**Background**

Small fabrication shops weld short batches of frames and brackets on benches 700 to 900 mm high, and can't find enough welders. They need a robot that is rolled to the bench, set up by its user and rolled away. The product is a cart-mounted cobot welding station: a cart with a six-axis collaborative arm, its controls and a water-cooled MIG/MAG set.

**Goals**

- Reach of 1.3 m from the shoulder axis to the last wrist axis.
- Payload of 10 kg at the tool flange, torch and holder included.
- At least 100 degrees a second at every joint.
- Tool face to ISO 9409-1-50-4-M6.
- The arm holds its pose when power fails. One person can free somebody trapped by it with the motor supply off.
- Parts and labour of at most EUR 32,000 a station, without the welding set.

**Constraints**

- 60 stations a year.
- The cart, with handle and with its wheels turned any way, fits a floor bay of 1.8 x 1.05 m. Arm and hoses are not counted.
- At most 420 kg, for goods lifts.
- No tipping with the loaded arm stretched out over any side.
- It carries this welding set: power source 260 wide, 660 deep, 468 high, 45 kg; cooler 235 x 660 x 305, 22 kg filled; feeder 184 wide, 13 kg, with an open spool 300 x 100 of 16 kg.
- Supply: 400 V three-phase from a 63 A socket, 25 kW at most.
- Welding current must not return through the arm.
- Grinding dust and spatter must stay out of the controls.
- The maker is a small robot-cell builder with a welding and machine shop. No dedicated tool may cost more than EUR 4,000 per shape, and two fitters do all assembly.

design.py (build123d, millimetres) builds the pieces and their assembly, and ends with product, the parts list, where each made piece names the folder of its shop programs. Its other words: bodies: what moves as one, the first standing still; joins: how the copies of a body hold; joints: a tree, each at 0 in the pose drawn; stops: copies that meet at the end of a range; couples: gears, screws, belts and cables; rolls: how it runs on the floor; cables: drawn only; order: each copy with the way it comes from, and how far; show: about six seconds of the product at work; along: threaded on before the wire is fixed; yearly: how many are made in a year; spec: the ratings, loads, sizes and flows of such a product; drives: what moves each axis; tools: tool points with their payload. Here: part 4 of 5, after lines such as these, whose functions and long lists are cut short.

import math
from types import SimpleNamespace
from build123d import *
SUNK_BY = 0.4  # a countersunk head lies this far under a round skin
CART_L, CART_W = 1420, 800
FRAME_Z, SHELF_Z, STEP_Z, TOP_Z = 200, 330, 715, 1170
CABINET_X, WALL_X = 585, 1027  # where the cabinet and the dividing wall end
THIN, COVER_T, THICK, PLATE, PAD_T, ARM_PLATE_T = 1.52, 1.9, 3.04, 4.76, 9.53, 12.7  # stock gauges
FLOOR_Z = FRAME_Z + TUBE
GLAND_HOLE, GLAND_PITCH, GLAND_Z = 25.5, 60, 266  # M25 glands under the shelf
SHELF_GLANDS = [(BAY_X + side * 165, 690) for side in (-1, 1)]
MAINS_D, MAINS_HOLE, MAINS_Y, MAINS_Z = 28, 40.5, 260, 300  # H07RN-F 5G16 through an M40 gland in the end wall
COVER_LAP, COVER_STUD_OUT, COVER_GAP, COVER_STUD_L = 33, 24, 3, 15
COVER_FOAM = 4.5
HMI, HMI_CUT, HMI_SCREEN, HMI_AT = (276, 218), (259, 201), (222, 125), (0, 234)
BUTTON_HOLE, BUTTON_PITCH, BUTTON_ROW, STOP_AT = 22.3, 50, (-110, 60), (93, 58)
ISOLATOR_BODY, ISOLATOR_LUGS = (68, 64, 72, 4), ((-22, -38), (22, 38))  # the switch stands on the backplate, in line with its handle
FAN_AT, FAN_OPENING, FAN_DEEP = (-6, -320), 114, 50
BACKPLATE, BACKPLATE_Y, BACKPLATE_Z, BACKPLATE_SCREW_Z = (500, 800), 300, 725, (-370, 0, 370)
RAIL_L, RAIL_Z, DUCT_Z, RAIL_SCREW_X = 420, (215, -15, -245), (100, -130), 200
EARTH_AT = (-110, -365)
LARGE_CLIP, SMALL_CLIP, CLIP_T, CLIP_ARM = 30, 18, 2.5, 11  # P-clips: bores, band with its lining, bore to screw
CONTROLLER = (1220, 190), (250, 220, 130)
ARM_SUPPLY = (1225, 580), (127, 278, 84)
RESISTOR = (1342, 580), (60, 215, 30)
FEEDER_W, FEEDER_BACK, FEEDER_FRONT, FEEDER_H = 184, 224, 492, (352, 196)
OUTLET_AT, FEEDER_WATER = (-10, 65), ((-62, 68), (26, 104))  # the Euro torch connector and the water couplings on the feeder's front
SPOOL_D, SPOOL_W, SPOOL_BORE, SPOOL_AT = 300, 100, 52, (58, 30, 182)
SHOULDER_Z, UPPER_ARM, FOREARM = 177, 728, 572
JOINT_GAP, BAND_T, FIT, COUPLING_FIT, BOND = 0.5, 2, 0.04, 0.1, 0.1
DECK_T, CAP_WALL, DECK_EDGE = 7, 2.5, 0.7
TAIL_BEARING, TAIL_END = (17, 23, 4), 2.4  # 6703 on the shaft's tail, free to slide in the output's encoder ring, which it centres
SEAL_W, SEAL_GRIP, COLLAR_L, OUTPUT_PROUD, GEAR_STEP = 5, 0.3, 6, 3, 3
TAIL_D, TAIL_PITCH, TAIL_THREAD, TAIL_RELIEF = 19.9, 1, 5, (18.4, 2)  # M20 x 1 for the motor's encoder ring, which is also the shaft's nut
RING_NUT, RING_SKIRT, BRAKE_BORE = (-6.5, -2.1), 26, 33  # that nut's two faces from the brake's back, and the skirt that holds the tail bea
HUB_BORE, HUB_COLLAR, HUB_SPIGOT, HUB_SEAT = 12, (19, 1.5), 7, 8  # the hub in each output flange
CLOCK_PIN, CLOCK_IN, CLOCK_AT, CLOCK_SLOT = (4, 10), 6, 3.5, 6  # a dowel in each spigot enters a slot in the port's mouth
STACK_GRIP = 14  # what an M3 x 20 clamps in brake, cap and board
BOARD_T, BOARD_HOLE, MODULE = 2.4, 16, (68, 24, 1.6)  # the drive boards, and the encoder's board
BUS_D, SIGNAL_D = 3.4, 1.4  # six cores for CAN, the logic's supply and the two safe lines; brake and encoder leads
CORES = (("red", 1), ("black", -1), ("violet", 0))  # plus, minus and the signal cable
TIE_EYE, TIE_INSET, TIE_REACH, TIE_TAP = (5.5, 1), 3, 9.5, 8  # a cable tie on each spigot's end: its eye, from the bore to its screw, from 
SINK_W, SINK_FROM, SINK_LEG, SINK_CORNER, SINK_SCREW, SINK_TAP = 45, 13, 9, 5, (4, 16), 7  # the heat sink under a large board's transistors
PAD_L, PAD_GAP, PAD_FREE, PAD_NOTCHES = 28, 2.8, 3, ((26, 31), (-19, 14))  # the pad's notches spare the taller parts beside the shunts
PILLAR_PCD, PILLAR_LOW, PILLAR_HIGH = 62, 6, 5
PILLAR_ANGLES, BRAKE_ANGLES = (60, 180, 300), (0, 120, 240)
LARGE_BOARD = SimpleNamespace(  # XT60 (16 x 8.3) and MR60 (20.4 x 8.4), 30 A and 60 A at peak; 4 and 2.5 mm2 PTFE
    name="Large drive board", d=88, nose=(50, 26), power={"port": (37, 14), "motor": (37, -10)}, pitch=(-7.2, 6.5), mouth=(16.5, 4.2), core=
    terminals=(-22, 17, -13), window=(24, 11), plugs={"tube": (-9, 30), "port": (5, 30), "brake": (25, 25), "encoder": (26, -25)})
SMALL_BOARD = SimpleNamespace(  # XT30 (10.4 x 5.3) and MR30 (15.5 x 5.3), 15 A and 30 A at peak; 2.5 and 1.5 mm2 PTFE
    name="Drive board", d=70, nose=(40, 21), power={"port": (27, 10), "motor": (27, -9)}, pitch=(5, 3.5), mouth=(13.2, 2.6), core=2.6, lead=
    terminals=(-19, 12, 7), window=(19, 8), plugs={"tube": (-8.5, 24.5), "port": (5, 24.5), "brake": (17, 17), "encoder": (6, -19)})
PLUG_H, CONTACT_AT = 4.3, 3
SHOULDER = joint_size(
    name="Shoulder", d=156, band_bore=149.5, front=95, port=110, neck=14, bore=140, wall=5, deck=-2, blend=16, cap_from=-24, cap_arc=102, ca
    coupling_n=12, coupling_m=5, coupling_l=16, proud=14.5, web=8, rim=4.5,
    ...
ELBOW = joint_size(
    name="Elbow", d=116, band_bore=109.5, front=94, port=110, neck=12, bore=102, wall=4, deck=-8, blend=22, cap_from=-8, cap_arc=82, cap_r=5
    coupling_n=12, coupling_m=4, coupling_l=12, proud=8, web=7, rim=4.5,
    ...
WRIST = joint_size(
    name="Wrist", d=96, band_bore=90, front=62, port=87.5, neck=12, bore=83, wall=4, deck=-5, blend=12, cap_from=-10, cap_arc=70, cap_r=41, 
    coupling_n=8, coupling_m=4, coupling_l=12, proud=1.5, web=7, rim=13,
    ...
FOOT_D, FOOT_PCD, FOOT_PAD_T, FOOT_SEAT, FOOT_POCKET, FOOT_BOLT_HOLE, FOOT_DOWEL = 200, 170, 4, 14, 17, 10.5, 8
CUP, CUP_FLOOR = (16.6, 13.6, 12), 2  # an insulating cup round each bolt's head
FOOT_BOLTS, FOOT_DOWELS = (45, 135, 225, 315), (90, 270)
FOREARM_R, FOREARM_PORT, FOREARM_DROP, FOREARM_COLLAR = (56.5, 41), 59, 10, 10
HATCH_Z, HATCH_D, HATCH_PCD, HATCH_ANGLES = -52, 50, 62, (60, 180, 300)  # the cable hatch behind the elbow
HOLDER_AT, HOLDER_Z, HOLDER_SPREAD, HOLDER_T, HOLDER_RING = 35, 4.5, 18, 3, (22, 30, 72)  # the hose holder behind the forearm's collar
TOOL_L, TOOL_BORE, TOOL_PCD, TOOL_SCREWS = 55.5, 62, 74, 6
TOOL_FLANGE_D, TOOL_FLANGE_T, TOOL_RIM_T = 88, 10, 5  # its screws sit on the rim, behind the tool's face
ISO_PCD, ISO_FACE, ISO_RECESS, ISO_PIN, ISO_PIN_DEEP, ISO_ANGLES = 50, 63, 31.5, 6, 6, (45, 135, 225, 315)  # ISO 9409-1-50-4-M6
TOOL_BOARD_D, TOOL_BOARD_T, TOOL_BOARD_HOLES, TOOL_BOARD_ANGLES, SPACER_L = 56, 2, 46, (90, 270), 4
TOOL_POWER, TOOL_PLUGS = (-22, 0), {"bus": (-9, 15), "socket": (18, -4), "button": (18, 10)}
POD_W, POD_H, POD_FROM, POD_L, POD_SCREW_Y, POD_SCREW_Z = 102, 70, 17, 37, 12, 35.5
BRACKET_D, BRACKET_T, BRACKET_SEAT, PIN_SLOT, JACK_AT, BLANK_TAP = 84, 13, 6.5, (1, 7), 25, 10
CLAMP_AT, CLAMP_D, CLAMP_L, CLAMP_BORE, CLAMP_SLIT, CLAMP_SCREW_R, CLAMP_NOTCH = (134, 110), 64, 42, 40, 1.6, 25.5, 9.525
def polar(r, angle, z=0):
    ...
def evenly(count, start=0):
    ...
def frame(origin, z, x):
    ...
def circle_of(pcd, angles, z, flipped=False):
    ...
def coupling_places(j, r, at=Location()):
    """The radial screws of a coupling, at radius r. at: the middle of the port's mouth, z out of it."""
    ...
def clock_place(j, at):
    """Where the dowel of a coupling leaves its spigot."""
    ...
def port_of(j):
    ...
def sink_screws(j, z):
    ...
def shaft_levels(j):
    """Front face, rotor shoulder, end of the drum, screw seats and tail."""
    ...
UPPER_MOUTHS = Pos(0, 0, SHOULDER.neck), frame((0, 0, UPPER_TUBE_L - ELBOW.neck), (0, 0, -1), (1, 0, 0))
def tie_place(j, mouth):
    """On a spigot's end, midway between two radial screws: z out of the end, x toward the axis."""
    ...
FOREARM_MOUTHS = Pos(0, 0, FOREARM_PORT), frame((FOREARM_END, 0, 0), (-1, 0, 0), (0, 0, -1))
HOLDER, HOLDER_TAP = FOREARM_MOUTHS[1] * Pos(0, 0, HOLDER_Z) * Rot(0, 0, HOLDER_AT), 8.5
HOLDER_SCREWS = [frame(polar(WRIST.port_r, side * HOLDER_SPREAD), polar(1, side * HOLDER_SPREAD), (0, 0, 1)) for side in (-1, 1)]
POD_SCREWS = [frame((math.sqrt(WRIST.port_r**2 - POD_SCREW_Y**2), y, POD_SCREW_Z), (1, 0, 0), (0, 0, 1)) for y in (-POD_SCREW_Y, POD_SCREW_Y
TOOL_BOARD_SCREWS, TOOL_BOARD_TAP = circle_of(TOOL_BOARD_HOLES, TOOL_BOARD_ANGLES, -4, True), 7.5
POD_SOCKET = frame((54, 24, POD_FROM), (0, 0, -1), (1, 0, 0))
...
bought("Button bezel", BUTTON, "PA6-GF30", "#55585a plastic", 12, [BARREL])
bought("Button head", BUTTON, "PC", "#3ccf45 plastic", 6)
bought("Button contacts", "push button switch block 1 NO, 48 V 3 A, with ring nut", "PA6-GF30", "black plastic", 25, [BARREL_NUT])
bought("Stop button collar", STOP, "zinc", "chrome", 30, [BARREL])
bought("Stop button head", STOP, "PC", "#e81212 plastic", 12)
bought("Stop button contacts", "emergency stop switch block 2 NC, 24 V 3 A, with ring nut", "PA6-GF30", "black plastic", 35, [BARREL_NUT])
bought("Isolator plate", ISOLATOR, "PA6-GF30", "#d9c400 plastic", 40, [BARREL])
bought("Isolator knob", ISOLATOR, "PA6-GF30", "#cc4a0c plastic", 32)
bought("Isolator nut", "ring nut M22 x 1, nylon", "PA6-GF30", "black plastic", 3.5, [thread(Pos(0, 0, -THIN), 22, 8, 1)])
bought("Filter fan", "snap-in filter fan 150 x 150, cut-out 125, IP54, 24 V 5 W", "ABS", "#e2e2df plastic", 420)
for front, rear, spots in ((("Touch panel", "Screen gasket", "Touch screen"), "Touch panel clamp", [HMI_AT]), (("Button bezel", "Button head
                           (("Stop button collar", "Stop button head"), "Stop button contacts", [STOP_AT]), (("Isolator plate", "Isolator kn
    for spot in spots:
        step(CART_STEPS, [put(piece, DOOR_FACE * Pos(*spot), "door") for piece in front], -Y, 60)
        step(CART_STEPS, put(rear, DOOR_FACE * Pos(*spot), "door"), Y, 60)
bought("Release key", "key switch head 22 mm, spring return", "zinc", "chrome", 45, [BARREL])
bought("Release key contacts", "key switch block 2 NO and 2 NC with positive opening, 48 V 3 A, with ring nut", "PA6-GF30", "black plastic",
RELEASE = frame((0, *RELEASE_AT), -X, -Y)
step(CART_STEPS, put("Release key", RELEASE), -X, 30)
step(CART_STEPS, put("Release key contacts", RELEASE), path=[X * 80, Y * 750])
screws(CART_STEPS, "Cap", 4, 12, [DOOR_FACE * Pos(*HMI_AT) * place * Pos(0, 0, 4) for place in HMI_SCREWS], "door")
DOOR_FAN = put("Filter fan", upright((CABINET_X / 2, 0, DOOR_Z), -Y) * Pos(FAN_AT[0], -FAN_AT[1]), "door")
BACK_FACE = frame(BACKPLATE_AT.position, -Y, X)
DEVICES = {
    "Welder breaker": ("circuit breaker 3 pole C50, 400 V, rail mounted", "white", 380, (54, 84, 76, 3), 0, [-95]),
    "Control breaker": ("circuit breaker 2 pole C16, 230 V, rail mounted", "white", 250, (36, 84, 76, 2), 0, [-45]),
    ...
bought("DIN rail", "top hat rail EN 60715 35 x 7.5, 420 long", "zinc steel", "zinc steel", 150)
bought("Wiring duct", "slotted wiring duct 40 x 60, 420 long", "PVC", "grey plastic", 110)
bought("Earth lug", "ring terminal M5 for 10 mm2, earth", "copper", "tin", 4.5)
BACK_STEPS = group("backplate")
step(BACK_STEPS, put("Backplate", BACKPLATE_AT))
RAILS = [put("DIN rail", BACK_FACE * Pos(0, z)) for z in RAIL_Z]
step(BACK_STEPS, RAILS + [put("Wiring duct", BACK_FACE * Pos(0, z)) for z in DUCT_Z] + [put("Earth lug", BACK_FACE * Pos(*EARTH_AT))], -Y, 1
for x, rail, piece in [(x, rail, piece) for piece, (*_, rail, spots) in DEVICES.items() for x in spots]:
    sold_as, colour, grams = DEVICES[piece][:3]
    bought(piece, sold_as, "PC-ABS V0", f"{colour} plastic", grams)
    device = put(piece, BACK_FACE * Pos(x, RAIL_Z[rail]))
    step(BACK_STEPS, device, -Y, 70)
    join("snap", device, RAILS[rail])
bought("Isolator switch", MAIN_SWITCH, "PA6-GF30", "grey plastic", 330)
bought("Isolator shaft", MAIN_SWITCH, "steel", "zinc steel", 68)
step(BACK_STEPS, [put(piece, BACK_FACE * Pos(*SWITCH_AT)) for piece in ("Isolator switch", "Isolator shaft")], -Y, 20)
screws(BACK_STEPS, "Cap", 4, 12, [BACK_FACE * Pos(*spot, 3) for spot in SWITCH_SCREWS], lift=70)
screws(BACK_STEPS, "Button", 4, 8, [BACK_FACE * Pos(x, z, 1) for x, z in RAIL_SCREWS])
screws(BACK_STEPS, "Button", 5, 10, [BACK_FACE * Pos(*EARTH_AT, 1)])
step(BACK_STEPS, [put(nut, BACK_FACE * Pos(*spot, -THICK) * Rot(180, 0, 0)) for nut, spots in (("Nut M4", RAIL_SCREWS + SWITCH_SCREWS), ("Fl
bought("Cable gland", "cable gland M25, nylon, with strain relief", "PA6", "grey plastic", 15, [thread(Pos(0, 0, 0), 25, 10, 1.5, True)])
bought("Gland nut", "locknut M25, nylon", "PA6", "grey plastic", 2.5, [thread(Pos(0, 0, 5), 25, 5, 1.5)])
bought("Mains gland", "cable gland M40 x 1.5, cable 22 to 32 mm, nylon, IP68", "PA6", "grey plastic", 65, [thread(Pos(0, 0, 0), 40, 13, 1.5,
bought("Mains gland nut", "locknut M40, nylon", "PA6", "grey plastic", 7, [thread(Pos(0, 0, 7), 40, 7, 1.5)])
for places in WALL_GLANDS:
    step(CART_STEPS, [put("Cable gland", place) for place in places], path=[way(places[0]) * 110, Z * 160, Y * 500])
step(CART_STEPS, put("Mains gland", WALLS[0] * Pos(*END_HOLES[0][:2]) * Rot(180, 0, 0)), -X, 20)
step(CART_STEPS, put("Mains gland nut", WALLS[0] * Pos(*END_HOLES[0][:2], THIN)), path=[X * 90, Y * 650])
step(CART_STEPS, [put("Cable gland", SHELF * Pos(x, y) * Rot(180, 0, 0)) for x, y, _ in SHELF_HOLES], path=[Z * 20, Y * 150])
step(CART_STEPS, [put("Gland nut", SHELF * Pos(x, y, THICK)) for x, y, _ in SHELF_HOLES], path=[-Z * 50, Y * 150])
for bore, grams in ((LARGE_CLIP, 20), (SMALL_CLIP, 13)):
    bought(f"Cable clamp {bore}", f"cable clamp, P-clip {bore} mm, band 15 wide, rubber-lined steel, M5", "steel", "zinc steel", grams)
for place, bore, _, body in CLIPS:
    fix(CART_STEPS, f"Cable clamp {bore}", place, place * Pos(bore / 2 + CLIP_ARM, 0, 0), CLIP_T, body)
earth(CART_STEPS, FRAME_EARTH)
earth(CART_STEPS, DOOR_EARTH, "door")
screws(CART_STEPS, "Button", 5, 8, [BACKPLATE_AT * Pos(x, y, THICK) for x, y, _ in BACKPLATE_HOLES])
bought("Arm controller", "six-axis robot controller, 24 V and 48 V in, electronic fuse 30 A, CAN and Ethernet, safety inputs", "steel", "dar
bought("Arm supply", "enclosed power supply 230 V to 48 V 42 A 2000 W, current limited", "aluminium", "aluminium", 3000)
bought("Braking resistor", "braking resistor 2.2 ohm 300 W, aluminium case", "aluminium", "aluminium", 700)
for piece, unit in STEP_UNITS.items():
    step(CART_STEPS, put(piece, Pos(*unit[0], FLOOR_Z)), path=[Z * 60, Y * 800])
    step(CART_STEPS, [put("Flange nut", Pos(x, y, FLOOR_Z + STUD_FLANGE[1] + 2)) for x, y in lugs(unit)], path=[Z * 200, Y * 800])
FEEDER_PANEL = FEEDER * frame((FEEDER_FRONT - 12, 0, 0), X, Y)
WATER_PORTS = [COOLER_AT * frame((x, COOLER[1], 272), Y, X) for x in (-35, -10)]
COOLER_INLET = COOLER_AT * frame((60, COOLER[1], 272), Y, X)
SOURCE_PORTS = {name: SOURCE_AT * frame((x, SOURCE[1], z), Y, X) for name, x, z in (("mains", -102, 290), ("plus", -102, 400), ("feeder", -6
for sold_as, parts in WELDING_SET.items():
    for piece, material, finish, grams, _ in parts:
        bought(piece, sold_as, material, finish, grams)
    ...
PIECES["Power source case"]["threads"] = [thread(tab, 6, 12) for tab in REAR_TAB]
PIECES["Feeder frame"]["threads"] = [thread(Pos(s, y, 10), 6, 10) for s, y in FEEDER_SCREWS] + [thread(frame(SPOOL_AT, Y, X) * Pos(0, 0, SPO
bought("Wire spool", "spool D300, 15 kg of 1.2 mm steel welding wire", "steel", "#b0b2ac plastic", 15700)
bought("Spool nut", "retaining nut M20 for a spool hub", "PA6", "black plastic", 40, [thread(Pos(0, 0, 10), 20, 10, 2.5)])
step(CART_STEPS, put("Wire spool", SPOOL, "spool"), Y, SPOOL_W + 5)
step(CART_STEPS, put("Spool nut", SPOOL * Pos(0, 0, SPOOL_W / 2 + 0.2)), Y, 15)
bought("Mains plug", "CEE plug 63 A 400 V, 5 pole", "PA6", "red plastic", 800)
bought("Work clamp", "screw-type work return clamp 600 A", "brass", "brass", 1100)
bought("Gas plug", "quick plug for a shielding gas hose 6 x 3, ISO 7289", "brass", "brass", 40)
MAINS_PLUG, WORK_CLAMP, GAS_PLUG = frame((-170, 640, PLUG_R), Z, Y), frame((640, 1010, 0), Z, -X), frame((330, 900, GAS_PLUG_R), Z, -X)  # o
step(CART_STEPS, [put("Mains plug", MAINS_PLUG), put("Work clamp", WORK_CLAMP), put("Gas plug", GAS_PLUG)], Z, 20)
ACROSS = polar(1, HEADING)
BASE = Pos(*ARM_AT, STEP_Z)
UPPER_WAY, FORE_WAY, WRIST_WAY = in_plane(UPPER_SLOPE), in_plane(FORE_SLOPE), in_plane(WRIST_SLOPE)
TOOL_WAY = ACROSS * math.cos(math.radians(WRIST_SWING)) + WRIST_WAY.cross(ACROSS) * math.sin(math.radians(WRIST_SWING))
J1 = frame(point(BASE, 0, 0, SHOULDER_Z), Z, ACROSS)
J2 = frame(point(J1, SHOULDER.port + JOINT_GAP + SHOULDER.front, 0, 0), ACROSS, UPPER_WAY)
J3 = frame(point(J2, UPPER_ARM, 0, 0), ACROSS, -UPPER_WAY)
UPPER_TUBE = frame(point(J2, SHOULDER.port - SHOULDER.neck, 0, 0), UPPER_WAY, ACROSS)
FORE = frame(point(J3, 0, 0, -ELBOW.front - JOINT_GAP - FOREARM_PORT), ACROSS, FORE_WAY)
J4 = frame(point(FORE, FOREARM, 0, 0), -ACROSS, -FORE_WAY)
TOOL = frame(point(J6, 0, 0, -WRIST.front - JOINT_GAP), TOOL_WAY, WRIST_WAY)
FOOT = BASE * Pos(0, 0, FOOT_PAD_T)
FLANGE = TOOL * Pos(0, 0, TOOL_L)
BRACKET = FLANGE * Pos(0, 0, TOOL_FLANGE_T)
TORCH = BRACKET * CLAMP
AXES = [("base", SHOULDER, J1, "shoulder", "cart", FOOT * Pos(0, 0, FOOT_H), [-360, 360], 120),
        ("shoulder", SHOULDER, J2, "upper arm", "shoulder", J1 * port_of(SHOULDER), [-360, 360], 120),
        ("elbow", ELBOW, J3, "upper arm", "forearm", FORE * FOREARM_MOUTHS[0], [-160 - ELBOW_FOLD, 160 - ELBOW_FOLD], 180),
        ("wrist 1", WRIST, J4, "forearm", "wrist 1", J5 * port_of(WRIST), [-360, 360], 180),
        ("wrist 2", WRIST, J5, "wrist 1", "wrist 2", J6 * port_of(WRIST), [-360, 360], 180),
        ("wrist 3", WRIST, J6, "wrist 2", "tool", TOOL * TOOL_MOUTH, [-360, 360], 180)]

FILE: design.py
# ---------------------------------------------------------------- the six joints, each built on the bench
for j in (SHOULDER, ELBOW, WRIST):
    made(f"{j.name} housing", "aluminium A356", ARM_GREY)
    made(f"{j.name} cap", "PA12", f"{PALE_BLUE} paint")
    made(f"{j.name} output flange", "aluminium 6061-T6", "aluminium")
    made(f"{j.name} motor shaft", "aluminium 7075-T6", "aluminium")
    made(f"{j.name} output tube", "stainless steel 304", "stainless steel")
    made(f"{j.name} band", "silicone", f"{PALE_BLUE} plastic")
    reducer = f"strain wave reducer size {j.gear}, high torque hollow hat unit, {j.ratio} to 1, {j.gear_nm[0]} N m, mean {j.gear_nm[1]}, peak {j.gear_nm[2]}, stop {j.gear_nm[3]}, crossed roller bearing for {j.tilt} N m"
    motor = f"frameless torque motor {j.motor_d} x {j.stack}, bore {j.rotor_bore}, {j.motor_nm} N m, 48 V"
    spring_brake = f"slim spring-applied brake {j.brake_nm} N m, 48 V 6 W, {j.brake_d} x {j.brake_h}"
    bought(f"{j.name} reducer housing", reducer, "alloy steel", "grey steel", j.gear_grams[0])
    bought(f"{j.name} reducer output", reducer, "bearing steel", "bright steel", j.gear_grams[1], [thread(p, j.out_m, output_thread(j)) for p in circle_of(j.out_pcd, evenly(j.out_n), j.face, True)])
    bought(f"{j.name} wave generator", reducer, "alloy steel", "bright steel", j.gear_grams[2], [thread(p, j.in_m, 6.5) for p in circle_of(j.in_pcd, evenly(j.in_n, 180 / j.in_n), j.input)])
    bought(f"{j.name} stator", motor, "laminated silicon steel", "steel", j.motor_grams[0])
    bought(f"{j.name} windings", motor, "copper, potted", "copper", j.motor_grams[1])
    bought(f"{j.name} rotor", motor, "steel ring with neodymium magnets", "nickel", j.motor_grams[2])
    bought(f"{j.name} brake", spring_brake, "steel", "blackened steel", j.brake_grams, [thread(p, 3, 7.5) for p in circle_of(PILLAR_PCD, PILLAR_ANGLES, j.brake_top)])
    bought(f"{j.name} brake disc", spring_brake, "steel with friction lining", "brown plastic", round(j.brake_grams / 16))
    bought(f"{j.name} brake hub", spring_brake, "alloy steel", "blackened steel", round(0.77 * j.brake_h))
    bought(f"{j.name} seal", f"lip seal {j.collar_d} x {j.lip_d} x {SEAL_W}, NBR, machined to size", "rubber NBR", "black rubber", round(j.d / 12))
    bought(f"{j.name} cap gasket", "self-adhesive silicone sponge cord 2 x 3, from the roll", "foam", f"{PALE_BLUE} plastic", round(j.d / 100, 1))
made("Elbow tube band", "silicone", "#8c8fa3 plastic", "elbow_band")
made("Wrist tube band", "silicone", "#8c8fa3 plastic", "wrist_band")
made("Tube hub", "stainless steel 304", "stainless steel")
for j in (SHOULDER, ELBOW):
    made(f"{j.name} heat sink", "aluminium 6061-T6", "aluminium")
bought("Thermal pad", f"ultra-soft silicone thermal gap pad {PAD_L} x {SINK_W} x {PAD_FREE}, notched, 5 W/mK, insulating, tacky on one side", "silicone", "blue rubber", 9)
for board in (LARGE_BOARD, SMALL_BOARD):
    made(board.name, "FR4", "green")
ENCODER = "dual magnetic ring encoder, absolute 20 bit with two heads on the output and 17 bit on the motor, with battery-free turn counter, SPI, 3.3 V"
bought("Motor encoder ring", ENCODER, "aluminium", "black plastic", 18, [thread(Pos(0, 0, RING_NUT[1]), 20, RING_NUT[1] - RING_NUT[0], TAIL_PITCH)])
bought("Output encoder ring", ENCODER, "aluminium", "black plastic", 7, [thread(RING_SCREW, 3, 4)])
bought("Encoder reader", ENCODER, "FR4", "blue plastic", 20)
HOLDERS = {LARGE_BOARD.core: ("Large cable grip", "Large hub grip", "Large cable tie"), SMALL_BOARD.core: ("Cable grip", "Hub grip", "Cable tie")}
for core, (in_board, in_hub, on_spigot) in HOLDERS.items():
    bought(in_board, f"slit multi-cable grommet for a 16 mm hole, 2.4 mm panel, three cables of {core} to {BUS_D}", "rubber EPDM", "black rubber", 1.5)
    bought(in_hub, f"slit multi-cable sealing plug for a 12 mm bore, three cables of {core} to {BUS_D}", "rubber EPDM", "black rubber", 1.5)
    bought(on_spigot, "cable tie 2.5 x 100 with screw eye M3", "PA6", "black plastic", 0.3)
for prefix, sold_as, grams in (("Rear", "flanged ball bearing F6804-2RS, 20 x 32 x 7", (6, 14)), ("Front", "ball bearing 6703-2RS, 17 x 23 x 4", (1.5, 2.5)), ("Tail", "ball bearing 6703-ZZ, 17 x 23 x 4", (1.5, 2.5))):
    for part, weight in zip(("inner", "outer"), grams):
        bought(f"{prefix} bearing {part}", sold_as, "bearing steel", "bright steel", weight)
PIECES["Set screw M3x4"], PIECES["Clocking dowel"] = {"bought": "ISO4026 M3x4"}, {"bought": "ISO2338 4x10"}


def clock(steps, place, carrier, body):
    pin = put("Clocking dowel", place * Pos(0, 0, -CLOCK_IN), body)
    step(steps, pin, way(place), CLOCK_IN + 2)
    join("press", pin, carrier)


# For service a joint comes apart with screws alone: board, heat sink, reader, set screw and rings, brake; then the flange draws off with its tube.
# Its harness is threaded in from the flange: first the signal plug (10 x 4.2), then the two ferrules; the grips close last.
for number, (axis, j, at, body, driven, mouth, travel, speed) in enumerate(AXES, 1):
    spin, up, out = f"{axis} rotor", way(at), mouth * Pos(0, 0, j.front + JOINT_GAP)
    rear, front, top = Pos(0, 0, j.bearing), Pos(0, 0, j.face + HUB_COLLAR[1]), Pos(0, 0, j.brake_top)
    tail = top * Pos(0, 0, TAIL_END - TAIL_BEARING[2])

    steps = group(f"{axis} gear set")
    gear = [put(f"{j.name} reducer housing", at, body), put(f"{j.name} reducer output", out, driven), put(f"{j.name} wave generator", at, spin)]
    shaft, magnets = put(f"{j.name} motor shaft", at, spin), put(f"{j.name} rotor", at, spin)
    step(steps, gear)
    step(steps, shaft, up, 10)
    screws(steps, "Cap", j.in_m, 12, [at * p for p in circle_of(j.in_pcd, evenly(j.in_n, 180 / j.in_n), shaft_levels(j)[3])], spin)
    step(steps, magnets, up, 80)
    join("glue", magnets, shaft)

    steps = group(f"{axis} output")
    flange, hub, liner = put(f"{j.name} output flange", out, driven), put("Tube hub", out * Pos(0, 0, j.face), driven), put(f"{j.name} output tube", out, driven)
    rings = put("Front bearing inner", out * front, driven), put("Front bearing outer", at * front, spin)
    step(steps, flange)
    clock(steps, clock_place(j, mouth), flange, driven)
    step(steps, hub, up, 35)
    step(steps, rings, up, 25)
    step(steps, liner, up, 25)
    join("press", hub, flange, rings[0], liner)

    steps = group(f"{axis} joint")
    case, coils = put(f"{j.name} housing", at, body), [put(f"{j.name} stator", at, body), put(f"{j.name} windings", at, body)]
    step(steps, case)
    step(steps, coils, -up, j.front)
    join("glue", coils[0], case)
    step(steps, f"@{axis} gear set", -up, j.front + 30)
    screws(steps, "Cap", j.gear_m, j.gear_l, [at * p for p in circle_of(j.gear_pcd, evenly(j.gear_n, 180 / j.gear_n), j.seat - j.gear_t, True)], body)
    rings = put("Rear bearing inner", at * rear, spin), put("Rear bearing outer", at * rear, body)
    step(steps, rings, up, 80)
    join("press", shaft, rings[0])
    seal = put(f"{j.name} seal", at, body)
    step(steps, seal, -up, 20)
    join("press", seal, case)
    step(steps, f"@{axis} output", -up, j.tube_top - j.face + 5)
    screws(steps, "Cap", j.out_m, j.out_l, [out * p for p in circle_of(j.out_pcd, evenly(j.out_n), j.floor, True)], driven)
    step(steps, [put(f"{j.name} brake", at, body), put(f"{j.name} brake disc", at, spin), put(f"{j.name} brake hub", at, spin)], up, 110)
    screws(steps, "Cap", 3, 20, [at * p for p in circle_of(j.brake_pcd, BRAKE_ANGLES, j.deck + STACK_GRIP)], body)
    step(steps, put("Motor encoder ring", at * top, spin), up, 70)
    rings = put("Tail bearing inner", at * tail, spin), put("Tail bearing outer", out * tail, driven)
    step(steps, rings, up, 70)
    join("press", shaft, rings[0])
    step(steps, put("Output encoder ring", out * top, driven), up, 70)
    step(steps, put("Set screw M3x4", out * top * RING_SCREW, driven), way(out * RING_SCREW), 6)
    step(steps, put("Encoder reader", at * top, body), up, 70)
    if j.drive is LARGE_BOARD:
        sink, pad = put(f"{j.name} heat sink", at, body), put("Thermal pad", at * Pos(0, 0, j.board - PAD_GAP), body)
        step(steps, sink, up, 90)
        screws(steps, "Cap", 3, 20, [at * p for p in sink_screws(j, j.deck + STACK_GRIP)], body)
        step(steps, pad, up, 60)
        join("glue", pad, sink)
    step(steps, put(j.drive.name, at * Pos(0, 0, j.board), body), up, 60)
    screws(steps, "Cap", 3, 20, [at * p for p in circle_of(PILLAR_PCD, PILLAR_ANGLES, j.board + BOARD_T)], body)
    grips = put(HOLDERS[j.core][0], at * Pos(0, 0, j.board), body), put(HOLDERS[j.core][1], at * Pos(0, 0, j.face - HUB_SPIGOT), driven)
    step(steps, grips[0], in_place="opened")
    step(steps, grips[1], -up, 25)
    join("press", grips[1], hub)

    inward = number <= 2  # the first two joints stand on their outputs
    hinge(axis, *((driven, body) if inward else (body, driven)), at.position, up, range=travel)
    hinge(spin, body, spin, at.position, up)
    COUPLES.append({"follows": spin, "drive": axis, "ratio": j.ratio if inward else -j.ratio, "between": [gear[2], gear[0 if inward else 1]], "unit": True})
    # the brakes hold 600, 300 and 80 N m
    DRIVES.append({"joint": axis, "by": [coils[0], magnets], "rated": j.rated, "peak": j.peak, "speed": speed, "brake": True})


def couple(j, mouth, body, piece=None):
    """The radial screws of a coupling, and the band that is stretched over them."""
    screws(ARM_STEPS, "Countersunk", j.coupling_m, j.coupling_l, coupling_places(j, j.neck_r - SUNK_BY, mouth), body)
    step(ARM_STEPS, put(piece or f"{j.name} band", mouth, body), in_place="opened")  # a closed ring, slid on from the open end


def anchor(steps, j, mouth, core, body):
    """The tie that carries a link's cores, so that they don't hang on their plugs. It is drawn tight through the open cap."""
    place = tie_place(j, mouth)
    step(steps, put(HOLDERS[core][2], place, body), way(place), 10)
    screws(steps, "Cap", 3, 8, [place * Pos(0, 0, TIE_EYE[1])], body)


def close(number):
    _, j, at, body, *_ = AXES[number - 1]
    steps, lid, cord = group(f"cap {number}"), put(f"{j.name} cap", at, body), put(f"{j.name} cap gasket", at, body)
    step(steps, lid)
    step(steps, cord, -way(at), j.d)
    join("glue", cord, lid)
    step(ARM_STEPS, f"@cap {number}", way(at), j.d)
    screws(ARM_STEPS, "Cap", 3, 20, [at * p for p in circle_of(2 * j.cap_r, j.cap_screws, j.deck + STACK_GRIP)], body, j.r - 8)


# ---------------------------------------------------------------- the arm, from the foot out
made("Insulating pad", "phenolic laminate", "#a3adc4 paint")
for name in ("Foot", "Upper arm tube", "Forearm"):
    made(name, "aluminium A356", ARM_GREY)
made("Forearm cap", "PA12", f"{PALE_BLUE} paint")
made("Tool housing", "aluminium 6061-T6", f"{PALE_BLUE} paint")
made("Tool flange", "aluminium 6061-T6", "#8b8984 paint")
made("Tool pod", "PA12", "#e6e6e6 paint")
made("Torch bracket", "aluminium A356", "#6c6c6a paint")
bought("Foot dowel", "glass-epoxy dowel 8 e8 x 30", "FR4", "green plastic", 3)
INSULATOR, CONNECTOR = "glass-epoxy insulating cup bush M8 x 14, with sealing cap", "hybrid {} M23, keyed, 4 contacts of 30 A and 8 for signals"
bought("Insulating bush", INSULATOR, "FR4", "green plastic", 3.5)
bought("Bush cap", INSULATOR, "LDPE", "green plastic", 0.5)
PIECES["Flange dowel"] = {"bought": "ISO2338 6x12"}
bought("Base socket", CONNECTOR.format("panel socket"), "brass", "nickel", 70, [thread(Pos(0, 0, 14), 25, 14, 1.5, True), thread(Pos(0, 0, -16), 23, 12, 1, True)])
bought("Base socket nut", "locknut M25, brass", "brass", "nickel", 12, [thread(Pos(0, 0, 4), 25, 4, 1.5)])
bought("Base plug", CONNECTOR.format("cable plug"), "brass", "nickel", 140, [thread(Pos(0, 0, -18), 23, 10, 1)])
ARM_STEPS = []
steps = group("foot")
step(steps, put("Insulating pad", BASE))
step(steps, put("Base socket", BASE), -Z, 20)
step(steps, put("Base socket nut", FOOT), Z, 15)
step(steps, put("Foot", FOOT), Z, 25)
join("glue", "Foot-1", "Insulating pad-1")
DOWELS = [put("Foot dowel", BASE * p) for p in circle_of(FOOT_PCD, FOOT_DOWELS, -ARM_PLATE_T)]
step(ARM_STEPS, DOWELS, Z, 20)
join("glue", "Arm plate-1", *DOWELS)
step(ARM_STEPS, "@foot", Z, 35)
step(ARM_STEPS, put("Base plug", BASE), path=[-Z * 80, Y * 450])
BOLT_SEATS = [FOOT * p for p in circle_of(FOOT_PCD, FOOT_BOLTS, FOOT_SEAT)]
CUPS = [put("Insulating bush", place) for place in BOLT_SEATS]
step(ARM_STEPS, CUPS, Z, 80)
screws(ARM_STEPS, "Cap", 8, 35, [place * Pos(0, 0, CUP_FLOOR) for place in BOLT_SEATS])
for cup, place in zip(CUPS, BOLT_SEATS):
    lid = put("Bush cap", place)
    step(ARM_STEPS, lid, Z, 60)
    join("press", lid, cup)
step(ARM_STEPS, "@base joint", Z, 30)
couple(SHOULDER, AXES[0][5], "cart")
step(ARM_STEPS, "@shoulder joint", ACROSS, 30)
couple(SHOULDER, AXES[1][5], "shoulder")
steps = group("upper arm tube")
step(steps, put("Upper arm tube", UPPER_TUBE, "upper arm"))
for j, mouth in zip((SHOULDER, ELBOW), UPPER_MOUTHS):
    clock(steps, clock_place(j, UPPER_TUBE * mouth), "Upper arm tube-1", "upper arm")
    anchor(steps, j, UPPER_TUBE * mouth, LARGE_BOARD.core, "upper arm")
step(ARM_STEPS, "@upper arm tube", UPPER_WAY, 30)
couple(SHOULDER, J2 * port_of(SHOULDER), "upper arm")
step(ARM_STEPS, "@elbow joint", UPPER_WAY, 30)
couple(ELBOW, J3 * port_of(ELBOW), "upper arm", "Elbow tube band")
step(ARM_STEPS, put("Forearm", FORE, "forearm"), -ACROSS, 30)
couple(ELBOW, AXES[2][5], "forearm")
clock(ARM_STEPS, clock_place(WRIST, FORE * FOREARM_MOUTHS[1]), "Forearm-1", "forearm")
anchor(ARM_STEPS, WRIST, FORE * FOREARM_MOUTHS[1], SMALL_BOARD.core, "forearm")
step(ARM_STEPS, "@wrist 1 joint", FORE_WAY, 30)
couple(WRIST, J4 * port_of(WRIST), "forearm", "Wrist tube band")
step(ARM_STEPS, "@wrist 2 joint", ACROSS, 30)
couple(WRIST, AXES[3][5], "wrist 1")
step(ARM_STEPS, "@wrist 3 joint", WRIST_WAY, 30)
couple(WRIST, AXES[4][5], "wrist 2")
step(ARM_STEPS, put("Tool housing", TOOL, "tool"), TOOL_WAY, 30)
couple(WRIST, AXES[5][5], "tool")
for number in range(1, 7):
    close(number)
step(ARM_STEPS, put("Forearm cap", FORE, "forearm"), -ACROSS, 20)
screws(ARM_STEPS, "Cap", 3, 8, [FORE * p for p in circle_of(HATCH_PCD, HATCH_ANGLES, HATCH_Z - 2.5, True)], "forearm")
bought("Hose holder", "hose holder for a 20 mm torch hose, split ring on a saddle", "PA6", "black plastic", 9)
step(ARM_STEPS, put("Hose holder", FORE * HOLDER, "forearm"), way(FORE * HOLDER, 1, 0, 0), 20)
screws(ARM_STEPS, "Cap", 4, 10, [FORE * HOLDER * place * Pos(0, 0, HOLDER_T) for place in HOLDER_SCREWS], "forearm")

TOOL_SOCKET, FREE_DRIVE = "panel socket M8, 8 pole, rear mounted, with a lead of 150 and plug", "sealed push button 8 mm, 1 NO, with a lead of 150 and plug"
made("Tool board", "FR4", "green")
bought("Board spacer", "round spacer M3 x 4, bore 3.2, outside 6, nylon", "PA6", "white plastic", 0.1)
TOOL_BOARD = FLANGE * Pos(0, 0, -4 - SPACER_L) * Rot(180, 0, 0)
for piece, sold_as, finish in (("Tool socket", TOOL_SOCKET, "nickel"), ("Free-drive button", FREE_DRIVE, "stainless steel")):
    bought(piece, sold_as, "brass", finish, 5, [thread(Pos(0, 0, 0), 8, 8, 0.5, True)])
    bought(f"{piece} nut", "thin nut M8 x 0.5", "brass", "nickel", 0.6, [thread(Pos(0, 0, 2), 8, 2, 0.5)])
steps = group("tool flange")
step(steps, put("Tool flange", FLANGE, "tool"))
step(steps, [put("Board spacer", FLANGE * p, "tool") for p in TOOL_BOARD_SCREWS], -TOOL_WAY, 15)
step(steps, put("Tool board", TOOL_BOARD, "tool"), -TOOL_WAY, 15)
screws(steps, "Cap", 3, 12, [FLANGE * p * Pos(0, 0, SPACER_L + TOOL_BOARD_T) for p in TOOL_BOARD_SCREWS], "tool")
# The pod goes on first. Its two leads pass into the tool housing, and are plugged to the board before the flange closes it.
steps, socket, button = group("tool pod"), TOOL * POD_SOCKET * Pos(0, 0, -CAP_WALL) * Rot(180, 0, 0), TOOL * POD_BUTTON
step(steps, put("Tool pod", TOOL, "tool"))
step(steps, put("Tool socket", socket, "tool"), path=[way(socket) * 9, -WRIST_WAY * 40])
step(steps, put("Tool socket nut", socket * Pos(0, 0, -CAP_WALL - 2), "tool"), -way(socket), 10)
step(steps, put("Free-drive button", button, "tool"), way(button), 10)
step(steps, put("Free-drive button nut", button * Pos(0, 0, -CAP_WALL - 2), "tool"), path=[-way(button) * 6, -WRIST_WAY * 40])
step(ARM_STEPS, "@tool pod", WRIST_WAY, 30)
screws(ARM_STEPS, "Cap", 3, 20, [TOOL * p * Pos(0, 0, STACK_GRIP) for p in POD_SCREWS], "tool")
step(ARM_STEPS, "@tool flange", TOOL_WAY, 25)
screws(ARM_STEPS, "Cap", 4, 12, [FLANGE * p for p in circle_of(TOOL_PCD, evenly(TOOL_SCREWS, 30), TOOL_RIM_T)], "tool")
step(ARM_STEPS, put("Flange dowel", BRACKET * Pos(ISO_PCD / 2, 0, -ISO_PIN_DEEP), "tool"), TOOL_WAY, 10)
join("press", "Flange dowel-1", "Tool flange-1")
step(ARM_STEPS, put("Torch bracket", BRACKET, "tool"), TOOL_WAY, 12)
screws(ARM_STEPS, "Cap", 6, 16, [BRACKET * p for p in circle_of(ISO_PCD, ISO_ANGLES, BRACKET_SEAT)], "tool", 100)

TORCH_MOUNT, SWAN_NECK = "body of a water-cooled robot MIG/MAG torch 500 A", "water-cooled swan neck 500 A with union nut, nozzle 15.5, tip M8"
# Nut and neck wear an insulating sleeve.
TORCH_PARTS = (("Torch body", "PA6-GF30", "#e4e4e4 plastic", 520), ("Torch handle", "PA6-GF30", "#7a7a7a plastic", 330), ("Torch window", "PC", "black plastic", 10), ("Torch nut", "brass", "#d9dfec plastic", 260),
               ("Torch neck", "stainless steel", "#dcdcdc plastic", 210), ("Torch insulator", "silicone", "#f5e9a8 plastic", 12), ("Gas nozzle", "copper", "nickel", 150), ("Contact tip", "copper", "copper", 70))
for k, (piece, material, finish, grams) in enumerate(TORCH_PARTS):
    bought(piece, TORCH_MOUNT if k < 3 else SWAN_NECK, material, finish, grams)

for piece, male in (("Torch body", True), ("Torch nut", False)):
    PIECES[piece]["threads"] = [thread(Pos(0, 0, CLAMP_L / 2 + (15 if male else 19)), 30, 14 if male else 17, 1.5, male)]
for piece, threads in (("Torch neck", ((18, 12, True), (10, 14, False))), ("Gas nozzle", ((18, 12, False),)), ("Contact tip", ((10, 10, True),))):
    PIECES[piece]["threads"] = [thread(NECK_END * Pos(0, 0, 24), d, depth, 1, male) for d, depth, male in threads]
clock(ARM_STEPS, TORCH * TORCH_PIN, "Torch bracket-1", "tool")
step(ARM_STEPS, [put(piece, TORCH, "tool") for piece, *_ in TORCH_PARTS[:3]], -way(TORCH), CLAMP_L + 20)
screws(ARM_STEPS, "Cap", 5, 20, [BRACKET * CLAMP_SCREW], "tool")
join("clamp", "Torch bracket-1", "Torch body-1")
PIECES["Blanking screw"] = {"bought": "ISO10642 M4x8", "finish": "stainless steel"}
for place in BRACKET_BLANKS:
    step(ARM_STEPS, put("Blanking screw", BRACKET * place * Pos(0, 0, -SUNK_BY), "tool"), way(BRACKET * place), 10)
step(ARM_STEPS, [put(piece, TORCH, "tool") for piece, *_ in TORCH_PARTS[3:]], way(TORCH), 20)

COVER_EARTHS = frame((300, CART_W + COVER_GAP, 285), -Y, -X), frame((1100, CART_W + COVER_GAP, 340), -Y, Z)
bought("Outlet filter", "snap-in outlet filter 150 x 150, cut-out 125, IP54", "ABS", "#e2e2df plastic", 120)
bought("Cover grip", "weld-on bow handle 120", "mild steel S235", CART_GREY, 75)
for piece, place, opening, filters, grips, earth_at in (("Cabinet cover", CABINET_COVER_AT, CABINET_BACK, CABINET_FILTERS, CABINET_GRIPS, COVER_EARTHS[0]),
                                                        ("Step cover", STEP_COVER_AT, STEP_BACK, STEP_FILTERS, STEP_GRIPS, COVER_EARTHS[1])):
    bought(f"{piece} gasket", f"polyurethane foam gasket 8 x {COVER_FOAM}, foamed in place", "foam", "dark grey rubber", round(sum(opening) / 60))
    steps, sheet, foam = group(piece.lower()), put(piece, place), put(f"{piece} gasket", place * Pos(0, 0, COVER_T))
    step(steps, sheet)
    stud(earth_at, sheet, steps)
    handles = [put("Cover grip", place * Pos(*spot)) for spot in grips]
    step(steps, handles, Y, 10)
    step(steps, foam, in_place="poured")
    vents = [put(name, place * Pos(*spot)) for name, spot in zip(("Outlet filter", "Filter fan"), filters)]
    step(steps, vents, Y, 60)
    for kind, others in (("weld", handles), ("glue", [foam]), ("snap", vents)):
        for other in others:
            join(kind, other, sheet)
    earth(steps, earth_at)
    step(ARM_STEPS, f"@{piece.lower()}", Y, 70)
    step(ARM_STEPS, [put("Flange nut", place * Pos(x, y) * Rot(180, 0, 0)) for x, y in cover_studs(opening)], Y, 15)
ORDER += CART_STEPS + ARM_STEPS

# ================================================================ cables and hoses
def on(body, place, *corners):
    return [(body, point(place, *corner)) for corner in corners]


def lay(d, colour, corners):
    """A cable from corner to corner, bent round each on as much as six diameters."""
    spots = [spot for _, spot in corners]
    ways = [(b - a).normalized() for a, b in zip(spots, spots[1:])]
    halves = [0, *(math.tan(math.radians(a.get_angle(b)) / 2) for a, b in zip(ways, ways[1:])), 0]
    fits = [(b - a).length / max(halves[k] + halves[k + 1], 1e-6) for k, (a, b) in enumerate(zip(spots, spots[1:]))]
    through = [[*corners[0], ways[0]]]
    for k in range(1, len(spots) - 1):
        back = halves[k] * min(6 * d, fits[k - 1], fits[k])
        across = ways[k] - ways[k - 1]
        middle = spots[k] + across.normalized() * back * (math.hypot(1, halves[k]) - 1) / halves[k] if halves[k] > 0.5 else None
        for spot, heading in ((spots[k] - ways[k - 1] * back, ways[k - 1]), (middle, (ways[k - 1] + ways[k]).normalized()), (spots[k] + ways[k] * back, ways[k])):
            if spot is not None and min((spot - through[-1][1]).length, (spot - spots[-1]).length) > d / 2:
                through.append([corners[k][0], spot, heading])
    CABLES.append({"d": d, "finish": f"{colour} rubber", "through": [*through, [*corners[-1], ways[-1]]]})


# ---------------------------------------------------------------- in the arm: a power pair and a signal cable from board to board
def in_socket(j, socket, across):
    """From a power socket's contact to its mouth."""
    (x, y), (ahead, above) = j.drive.power[socket], j.drive.mouth
    return [(x + run, y + across, j.board + BOARD_T + above) for run in (CONTACT_AT, ahead)]


def tube_side(number, pole):
    """From a board through its grip, down the output tube, where the core twists with 3 mm of slack, and out through the hub's grip."""
    _, j, at, body, driven, *_ = AXES[number - 1]
    top, (x, y), plug = j.board + BOARD_T, in_bore(pole), j.drive.plugs["tube"]
    if pole:
        back, middle, pitch = j.drive.terminals
        lane, z, loop = middle + pole * pitch / 2, top + j.drive.mouth[1] + 0.5, 6 * j.core
        wider = 6 * (pitch < 0 and pole < 0)  # where the two cross, minus goes round plus
        start = [(back + CONTACT_AT, lane, z), (x + loop + wider, lane, z), (x + loop + wider, y if wider else (lane + y) / 2, z + loop), (x, y, z + loop)]
    else:
        start = [(*plug, top + PLUG_H), (*plug, top + PLUG_H + 7), (x, y, top + 19)]
    return on(body, at, *start, (x, y, j.board - 12)) + on(driven, at, (x, y, j.floor - 1))


def port_side(number, pole):
    """From a board out through its housing's side port."""
    _, j, at, body, *_ = AXES[number - 1]
    top, plug, end = j.board + BOARD_T, j.drive.plugs["port"], j.drive.nose[0] + 18
    if pole:
        contact, mouth = in_socket(j, "port", pole * j.drive.pitch[0] / 2)
        return on(body, at, contact, (end, *mouth[1:]))
    return on(body, at, (*plug, top + PLUG_H), (*plug, top + PLUG_H + 7), (end - 6, 18, top + PLUG_H + 6))


def past_flange(number, pole, beyond):
    _, j, at, _, driven, *_ = AXES[number - 1]
    return on(driven, at, (*in_bore(pole), j.floor - beyond))


def through_tie(number, pole, core):
    """Out of a side port through the tie on the link's spigot, and on into the link."""
    _, j, at, body, *_ = AXES[number - 1]
    x, y = in_bore(pole, tied_r(core))
    return on(body, tie_place(j, at * port_of(j)), *[(TIE_REACH + x, -y, z) for z in (9, -25)])


def unit_plug(unit, x, *rise):
    (middle_x, middle_y), (_, l, h) = unit
    return on("cart", Pos(middle_x + x, middle_y + l / 2 - 17, FLOOR_Z + h + 12), *[(0, 0, z) for z in rise])


lay(14, "orange", unit_plug(CONTROLLER, 0, 0, 70) + on("cart", BASE, (0, 0, -200), (0, 0, -90)))
for colour, pole in CORES:
    side, (large, small) = 4 * pole, [core_size(board.core, pole) for board in (LARGE_BOARD, SMALL_BOARD)]
    lay(large, colour, on("cart", J1, (*in_bore(pole), 14 - SHOULDER_Z)) + tube_side(1, pole)[::-1])
    lay(large, colour, port_side(1, pole) + past_flange(2, pole, 12) + tube_side(2, pole)[::-1])
    lay(large, colour, port_side(2, pole) + through_tie(2, pole, LARGE_BOARD.core) + (port_side(3, pole) + through_tie(3, pole, LARGE_BOARD.core))[::-1])
    lay(small, colour, tube_side(3, pole) + past_flange(3, pole, FOREARM_PORT - 12) + on("forearm", FORE, (90, side, -FOREARM_DROP / 2))
        + (port_side(4, pole)[:-1] + through_tie(4, pole, SMALL_BOARD.core))[::-1])
    for number in (4, 5):
        lay(small, colour, tube_side(number, pole) + past_flange(number, pole, 13) + port_side(number + 1, pole)[::-1])
    y, z = pole * SMALL_BOARD.pitch[0] / 2, TOOL_BOARD_T + SMALL_BOARD.mouth[1]
    end = [(6, y, z), (TOOL_POWER[0] + CONTACT_AT, y, z)] if pole else [(*TOOL_PLUGS["bus"], 18), (*TOOL_PLUGS["bus"], TOOL_BOARD_T + PLUG_H)]
    lay(small, colour, tube_side(6, pole) + past_flange(6, pole, 14) + on("tool", TOOL_BOARD, *end))

for _, j, at, body, *_ in AXES:
    top, (nose, half) = j.board + BOARD_T, j.drive.nose
    for k, colour in enumerate(("brown", "black", "grey")):
        contact, mouth = in_socket(j, "motor", (k - 1) * j.drive.pitch[1])
        low = [(radius, (k - 1) * j.drive.pitch[1] * 0.8, j.lead_z) for radius in (j.motor_d / 2 - 3, j.r - 2, j.r + 8.5)]
        lay(j.drive.lead, colour, on(body, at, *low, (mouth[0] + 18, *mouth[1:]), mouth, contact))
    for plug, colour, side, r, z in (("brake", "orange", 1, j.brake_d / 2, j.brake_top - 4), ("encoder", "blue", -1, MODULE[0] / 2, j.brake_top + PILLAR_LOW + MODULE[2] / 2)):
        high, spot, beside = top + PLUG_H + 6, j.drive.plugs[plug], (nose - 1, side * (half + 2))
        lay(SIGNAL_D, colour, on(body, at, (math.sqrt(r**2 - (half - 1.5) ** 2), side * (half - 1.5), z), (*beside, z + 2), (*beside, high), (nose - 8, side * (half - 2), high), (*spot, high), (*spot, top + PLUG_H)))

for fitting, plug, y, d in ((POD_SOCKET, "socket", 1.2, 2), (POD_BUTTON, "button", -1.2, SIGNAL_D)):
    back = [tuple(point(fitting, 0, 0, z)) for z in ((-5, -15) if fitting is POD_SOCKET else (-8, -11))]
    inside = [(58, 18, POD_SCREW_Z - 9), (58, y, POD_SCREW_Z - 5)] if fitting is POD_BUTTON else [(60, 20, POD_SCREW_Z + 11), (60, y, POD_SCREW_Z + 7)]
    lay(d, "grey", on("tool", TOOL, *back, *inside, (55, y, POD_SCREW_Z), (28, y, POD_SCREW_Z)) + on("tool", TOOL_BOARD, (*TOOL_PLUGS[plug], 12), (*TOOL_PLUGS[plug], TOOL_BOARD_T + PLUG_H)))


LARGE_MIDDLE, SMALL_MIDDLE = clip_middle(LARGE_CLIP), clip_middle(SMALL_CLIP)


def clamp(piece, pole, side, out=0, copy=0):
    """A rail device's terminal, above (1) or below (-1), and the straight run out of it."""
    *_, (width, high, deep, poles), rail, spots = DEVICES[piece]
    x, z = spots[copy] + (pole - (poles - 1) / 2) * width / poles, 0.72 * deep - 10
    return on("cart", BACK_FACE, *[(x, RAIL_Z[rail] + side * (high / 2 + run), z) for run in (0, out)])


def slot(terminal, duct):
    """Through the nearest slot into a duct."""
    x, y, _ = (BACK_FACE.inverse() * Pos(terminal[0][1])).position
    x, z, side = 20 * round(x / 20), 22 + 4 * (len(CABLES) % 9), math.copysign(1, y - DUCT_Z[duct])
    return on("cart", BACK_FACE, (x, DUCT_Z[duct] + side * 27, z), (x, DUCT_Z[duct] - side * 4, z))


def ducted(d, colour, start, end, ducts):
    first, last = slot(start, ducts[0]), slot(end, ducts[1])
    z = 22 + 4 * (len(CABLES) % 9)
    round_the_ends = on("cart", BACK_FACE, *[(RAIL_L / 2 + 22, DUCT_Z[duct], z) for duct in ducts]) * (ducts[0] != ducts[1])
    lay(d, colour, start[:1] + first + round_the_ends + last[::-1] + end[:1])


def to_hinge(terminal, duct, u=0, v=0):
    """Out of the duct's end, forward and down through the clip on the end wall, below which the loop to the door hangs."""
    z = 22 + 4 * (len(CABLES) % 9)
    return (terminal[:1] + slot(terminal, duct) + on("cart", BACK_FACE, *[(-RAIL_L / 2 - 24, DUCT_Z[duct], depth) for depth in (z, 115)])
            + on("cart", SIGNAL_CLIPS[0], (u, 45, SMALL_MIDDLE + v), (u, -60, SMALL_MIDDLE + v), (u - 45, -150, 70 + v)))


def to_door(d, colour, terminal, duct, spot, deep, lane):
    u, v, _ = polar(SMALL_CLIP / 2 - 2.4, 45 * lane)
    lay(d, colour, to_hinge(terminal, duct, u, v) + on("door", SIGNAL_CLIPS[1], (u, -130, SMALL_MIDDLE + v), (u, 45, SMALL_MIDDLE + v), (u, 60, deep + 45))
        + on("door", DOOR_FACE, (*spot, -deep - 45), (*spot, -deep)))


def switch_end(side, out):
    """The main switch's terminals, above (1) or below (-1), and the straight run out of them."""
    return on("cart", BACK_FACE, *[(SWITCH_AT[0], SWITCH_AT[1] + side * (ISOLATOR_BODY[1] / 2 + run), 0.72 * ISOLATOR_BODY[2] - 10) for run in (0, out)])


def under_plate(x, depth, gland):
    """Down in front of the backplate, and back under its edge to a gland's line."""
    return on("cart", Location(), *[(CABINET_X / 2 + x, y, GLAND_Z) for y in (BACKPLATE_Y - depth, CART_W / 2 + gland * GLAND_PITCH)])


def through_glands(y, *xs):
    return on("cart", Location(), *[(x, CART_W / 2 + y * GLAND_PITCH, GLAND_Z) for x in xs])


def up_to_source(gland, port):
    x, y = SHELF_GLANDS[gland]
    end = SOURCE_PORTS[port]
    return on("cart", Location(), (x, y, GLAND_Z), (x, y, SHELF_Z + 260), (x, CART_W + 50, SHELF_Z + 420)) + on("cart", end, (0, 0, 110), (0, 0, 5))


lay(MAINS_D, "black", on("cart", MAINS_PLUG, (0, 0, 0), (-60, 0, 0)) + on("cart", Location(), (-170, MAINS_Y, 70), (-170, MAINS_Y, MAINS_Z), (40, MAINS_Y, MAINS_Z)))
lay(19, "black", on("cart", Location(), (40, MAINS_Y, MAINS_Z)) + clamp("Terminal row", 2, -1, 151)[::-1])  # its five cores, out of their sheath
lay(15.4, "black", clamp("Terminal row", 0, 1, 48) + on("cart", MAINS_CLIPS[0], (0, 113, SMALL_MIDDLE)) + on("cart", MAINS_CLIPS[1], (0, -55, SMALL_MIDDLE)) + switch_end(-1, 40)[::-1])
lay(15.4, "black", switch_end(1, 48) + clamp("Welder breaker", 1, 1, 175)[::-1])
lay(16.5, "black", clamp("Welder breaker", 1, -1, 26) + on("cart", BACK_FACE, (-80, 80, 120), (-35, -40, 100)) + under_plate(-25, 80, 1)
    + through_glands(1, 700) + on("cart", Location(), (760, 560, GLAND_Z), (SHELF_GLANDS[0][0], 590, GLAND_Z - 8)) + up_to_source(0, "mains"))
lay(5, "grey", clamp("Welder breaker", 2, 1, 30) + clamp("Control breaker", 1, 1, 30)[::-1])
ducted(4.5, "grey", clamp("Control breaker", 0, -1), clamp("Control supply", 2, -1), (0, 0))
ducted(4.5, "grey", clamp("Control breaker", 1, -1), clamp("Contactor", 2, -1), (0, 0))
ducted(4.5, "grey", clamp("Control breaker", 1, -1), clamp("Brake supply", 0, -1), (0, 0))
ducted(4, "orange", clamp("Brake supply", 2, -1), clamp("Safety relay", 1, 1), (0, 0))
ducted(4, "orange", clamp("Brake supply", 3, -1), clamp("Terminal row", 6, 1, copy=1), (0, 1))
for pole, terminal in ((4, 7), (5, 8)):  # the two safe lines
    ducted(3, "orange", clamp("Safety relay", pole, -1), clamp("Terminal row", terminal, 1, copy=1), (1, 1))
lay(6, "orange", clamp("Safety relay", 0, 1)[:1] + slot(clamp("Safety relay", 0, 1), 0) + on("cart", BACK_FACE, *[(-RAIL_L / 2 - 14, DUCT_Z[0], depth) for depth in (40, 130)])
    + on("cart", RELEASE, (0, 0, -115), (0, 0, -66)))
lay(4.5, "grey", clamp("Contactor", 1, 1, 30) + clamp("Contactor", 1, 1, 30, 1)[::-1])
lay(9, "grey", clamp("Contactor", 1, -1, 25, 1) + on("cart", BACK_FACE, (150, 95, 95)) + under_plate(160, 80, 0) + through_glands(0, 1110)
    + on("cart", Location(), (1110, 400, 420)) + unit_plug(ARM_SUPPLY, -30, 80, 0))
for colour, pole, terminal in (("red", 0, 0), ("blue", 3, 11)):
    ducted(3, colour, clamp("Control supply", pole, -1), clamp("Terminal row", terminal, 1, copy=1), (0, 1))
for piece, terminal in (("PLC", 2), ("Network switch", 5), ("Safety relay", 4)):
    ducted(4, "blue", clamp("Terminal row", terminal, 1, copy=1), clamp(piece, 1, -1), (1, 1))
for copy in (0, 1):
    ducted(4, "yellow", clamp("Safety relay", 2 + 3 * copy, 1), clamp("Contactor", 3 * copy, -1, copy=copy), (0, 0))
    ducted(3, "white", clamp("Safety relay", 3 + copy, 1), clamp("Contactor", 3 - 3 * copy, -1, copy=copy), (0, 0))  # the feedback loop, through its mirror contact
ducted(4.5, "green", clamp("Network switch", 1, 1), clamp("PLC", 12, 1), (0, 0))
lay(10, "grey", clamp("Terminal row", 10, -1, copy=1)[:1] + under_plate(114, 29, -1) + through_glands(-1, 1095) + on("cart", Location(), (1095, 340, 470)) + unit_plug(CONTROLLER, -60, 90, 0))
ducted(4.5, "green", clamp("Network switch", 2, -1), clamp("Terminal row", 9, 1, copy=1), (1, 1))
ducted(4, "yellow", clamp("Safety relay", 2, -1), clamp("Terminal row", 10, 1, copy=1), (1, 1))
for k, spot in enumerate(BUTTONS):  # the one beside the stop button is the reset
    to_door(4, "grey", clamp("PLC", 1 + 2 * k, 1) if k < 3 else clamp("Safety relay", 2, 1), 0, spot, 46, k)
to_door(4.5, "yellow", clamp("Safety relay", 1, 1), 0, STOP_AT, 46, 4)
to_door(4.5, "green", clamp("Network switch", 0, 1), 0, (HMI_AT[0] - 45, HMI_AT[1] - 62), 42, 5)
to_door(4, "blue", clamp("Terminal row", 1, 1, copy=1), 1, (HMI_AT[0] - 75, HMI_AT[1] - 62), 42, 6)
to_door(4, "blue", clamp("Terminal row", 3, 1, copy=1), 1, (FAN_AT[0] - 57, FAN_AT[1]), FAN_DEEP, 7)
EARTH, INTO_LUG = "#9acd32", ((70, 0, 5), (20, 0, 5))
lay(6, EARTH, clamp("Terminal row", 10, -1, 30) + on("cart", BACK_FACE * Pos(*EARTH_AT), (60, 0, 4), (20, 0, 4)))
lay(6, EARTH, clamp("Terminal row", 8, -1, 40) + on("cart", FRAME_EARTH, (90, 0, 60), (60, 0, 5), *INTO_LUG[1:]))
lay(6, EARTH, to_hinge(clamp("Terminal row", 6, 1), 1) + on("door", DOOR_EARTH, (110, 0, 10), *INTO_LUG[1:]))
lay(4.5, EARTH, clamp("Terminal row", 11, -1, 160) + on("cart", COVER_EARTHS[0], (150, 0, 110), *INTO_LUG))
lay(4.5, EARTH, unit_plug(ARM_SUPPLY, -45, 0, 150) + on("cart", COVER_EARTHS[1], (160, 0, 40), *INTO_LUG))

# ---------------------------------------------------------------- in the step, and the welding set
lay(12, "grey", unit_plug(ARM_SUPPLY, 30, 0, 110) + unit_plug(CONTROLLER, -30, 70, 0))
lay(4, "blue", unit_plug(CONTROLLER, 95, 0, 60) + on("cart", STEP_COVER_AT * Pos(*STEP_FILTERS[1]), (0, -56, 110), (0, -56, 50)))
lay(7, "white", unit_plug(RESISTOR, 0, 0, 160) + unit_plug(CONTROLLER, 80, 60, 0))
lay(9, "green", unit_plug(CONTROLLER, -85, 0, 130) + on("cart", Location(), (1120, 430, 480)) + through_glands(1, 1120, SHELF_GLANDS[1][0]) + up_to_source(1, "robot"))
lay(9, "black", on("cart", SOURCE_PORTS["cooler"], (0, 0, 5), (0, 0, 60)) + on("cart", COOLER_INLET, (0, 0, 50), (0, 0, 5)))
lay(15, "black", on("cart", SOURCE_PORTS["work"], (0, 0, 5), (0, 0, 150)) + on("cart", WORK_CLAMP, (-160, 0, 13), (0, 0, 13)))
# The bundle to the feeder: current, control, two water hoses and gas, each with its place in the clamp.
BUNDLE = [(15, "#9a9a9a", SOURCE_PORTS["plus"], 5, (7.3, 0)), (9, "#b4b4b4", SOURCE_PORTS["feeder"], 5, (-0.5, 10)), (9, "#8fa6c4", WATER_PORTS[0], 32, (-0.5, -10)),
          (9, "#c49a9a", WATER_PORTS[1], 32, (-9, 4.6)), (9, "#a8b4a0", GAS_PLUG * Rot(0, -90, 0), 0, (-9, -4.6))]
for k, (d, colour, start, seat, (u, v)) in enumerate(BUNDLE):
    s = 260 + 20 * k
    lay(d, colour, on("cart", start, (0, 0, seat), (0, 0, 100)) + on("cart", BUNDLE_CLIP, (u, -90, LARGE_MIDDLE + v), (u, 190 + 10 * k, LARGE_MIDDLE + v)) + on("cart", FEEDER, (s, 170, 36), (s, 78, 36)))

lay(1.2, "#b87333", on("cart", FEEDER, (SPOOL_AT[0] + 20, SPOOL_AT[1], SPOOL_AT[2] - SPOOL_D / 2 + 15), (FEEDER_BACK - 30, *OUTLET_AT), (FEEDER_FRONT, *OUTLET_AT)))
OUTLET = FEEDER_PANEL * Pos(*OUTLET_AT)
for spot in FEEDER_WATER:  # the torch hose's two water tails
    lay(6, "#d2d2d2", on("cart", FEEDER_PANEL, (*spot, 32), (*spot, 52), (*OUTLET_AT, 100), (*OUTLET_AT, 120)))
# The torch hose carries wire, current, gas and water. It slides through the holder on the forearm; of its 3 m the slack is left out
HOSE_RING = FORE * HOLDER * Pos(HOLDER_RING[2], 0, 0)
CABLES.append({"d": 20, "finish": "#d2d2d2 rubber", "through": [["cart", point(OUTLET, 0, 0, 10), way(OUTLET)], ["cart", point(OUTLET, 0, 0, 120), way(OUTLET)],
                                                              ["forearm", point(HOSE_RING, 0, 0, 40), FORE_WAY], ["forearm", point(HOSE_RING, 0, 0, -40), FORE_WAY],
                                                              ["tool", point(TORCH, 0, 0, TORCH_REAR - 40), way(TORCH)], ["tool", point(TORCH, 0, 0, TORCH_REAR + 20), way(TORCH)]]})


def copies(name, piece):
    return [place * piece for place in PLACES[name]]


if __name__ == "__main__":
    assembly = Compound(children=[
        *copies("Long rail", make_long_rail()),  # Long rail
        *copies("Cross rail", make_cross_rail()),  # Cross rail
        *copies("Tube cap", make_tube_cap()),  # Tube cap
        *copies("Castor pad", make_castor_pad()),  # Castor pad
        *copies("Cabinet floor", make_cabinet_floor()),  # Cabinet floor
        *copies("Roof panel", make_roof_panel()),  # Roof panel
        *copies("Bay floor", make_bay_floor()),  # Bay floor
        *copies("Step floor", make_step_floor()),  # Step floor
        *copies("Weld stud", make_weld_stud()),  # Weld stud
        *copies("Post", make_post()),  # Post
        *copies("Step post", make_step_post()),  # Step post
        *copies("Bay rail", make_bay_rail()),  # Bay rail
        *copies("Top rail", make_top_rail()),  # Top rail
        *copies("Cabinet rail", make_cabinet_rail()),  # Cabinet rail
        *copies("End wall", make_end_wall()),  # End wall
        *copies("Wall panel", make_wall_panel()),  # Wall panel
        *copies("Gland weld nut", panel_nut(32, 25, 5)),  # Gland weld nut
        *copies("Shelf", make_shelf()),  # Shelf
        *copies("Step rail", make_step_rail()),  # Step rail
        *copies("Step side panel", make_step_side_panel()),  # Step side panel
        *copies("Step end panel", make_step_end_panel()),  # Step end panel
        *copies("Arm plate", make_arm_plate()),  # Arm plate
        *copies("Cover stud", make_cover_stud()),  # Cover stud
        *copies("Side jamb", make_side_jamb()),  # Side jamb
        *copies("Top jamb", make_top_jamb()),  # Top jamb
        *copies("Backplate bar", make_backplate_bar()),  # Backplate bar
        *copies("Handle arm", make_handle_arm()),  # Handle arm
        *copies("Handle bar", make_handle_bar()),  # Handle bar
        *copies("Cable hook", make_cable_hook()),  # Cable hook
        *copies("Stand base", make_stand_base()),  # Stand base
        *copies("Stand side", make_stand_side()),  # Stand side
        *copies("Stand top", make_stand_top()),  # Stand top
        *copies("Button screw M5x8", button_screw(5, 8)),  # Button screw M5x8
        *copies("Door", make_door()),  # Door
        *copies("Lock keeper", make_lock_keeper()),  # Lock keeper
        *copies("Door gasket", make_door_gasket()),  # Door gasket
        *copies("Lock rod", make_lock_rod()),  # Lock rod
        *copies("Lock guide", make_lock_guide()),  # Lock guide
        *copies("Hinge frame leaf", make_hinge_frame_leaf()),  # Hinge frame leaf
        *copies("Hinge door leaf", make_hinge_door_leaf()),  # Hinge door leaf
        *copies("Braked castor plate", make_castor_plate()),  # Braked castor plate
        *copies("Braked castor fork", make_castor_fork()),  # Braked castor fork
        *copies("Braked castor wheel", make_castor_wheel()),  # Braked castor wheel
        *copies("Braked castor tread", make_castor_tread()),  # Braked castor tread
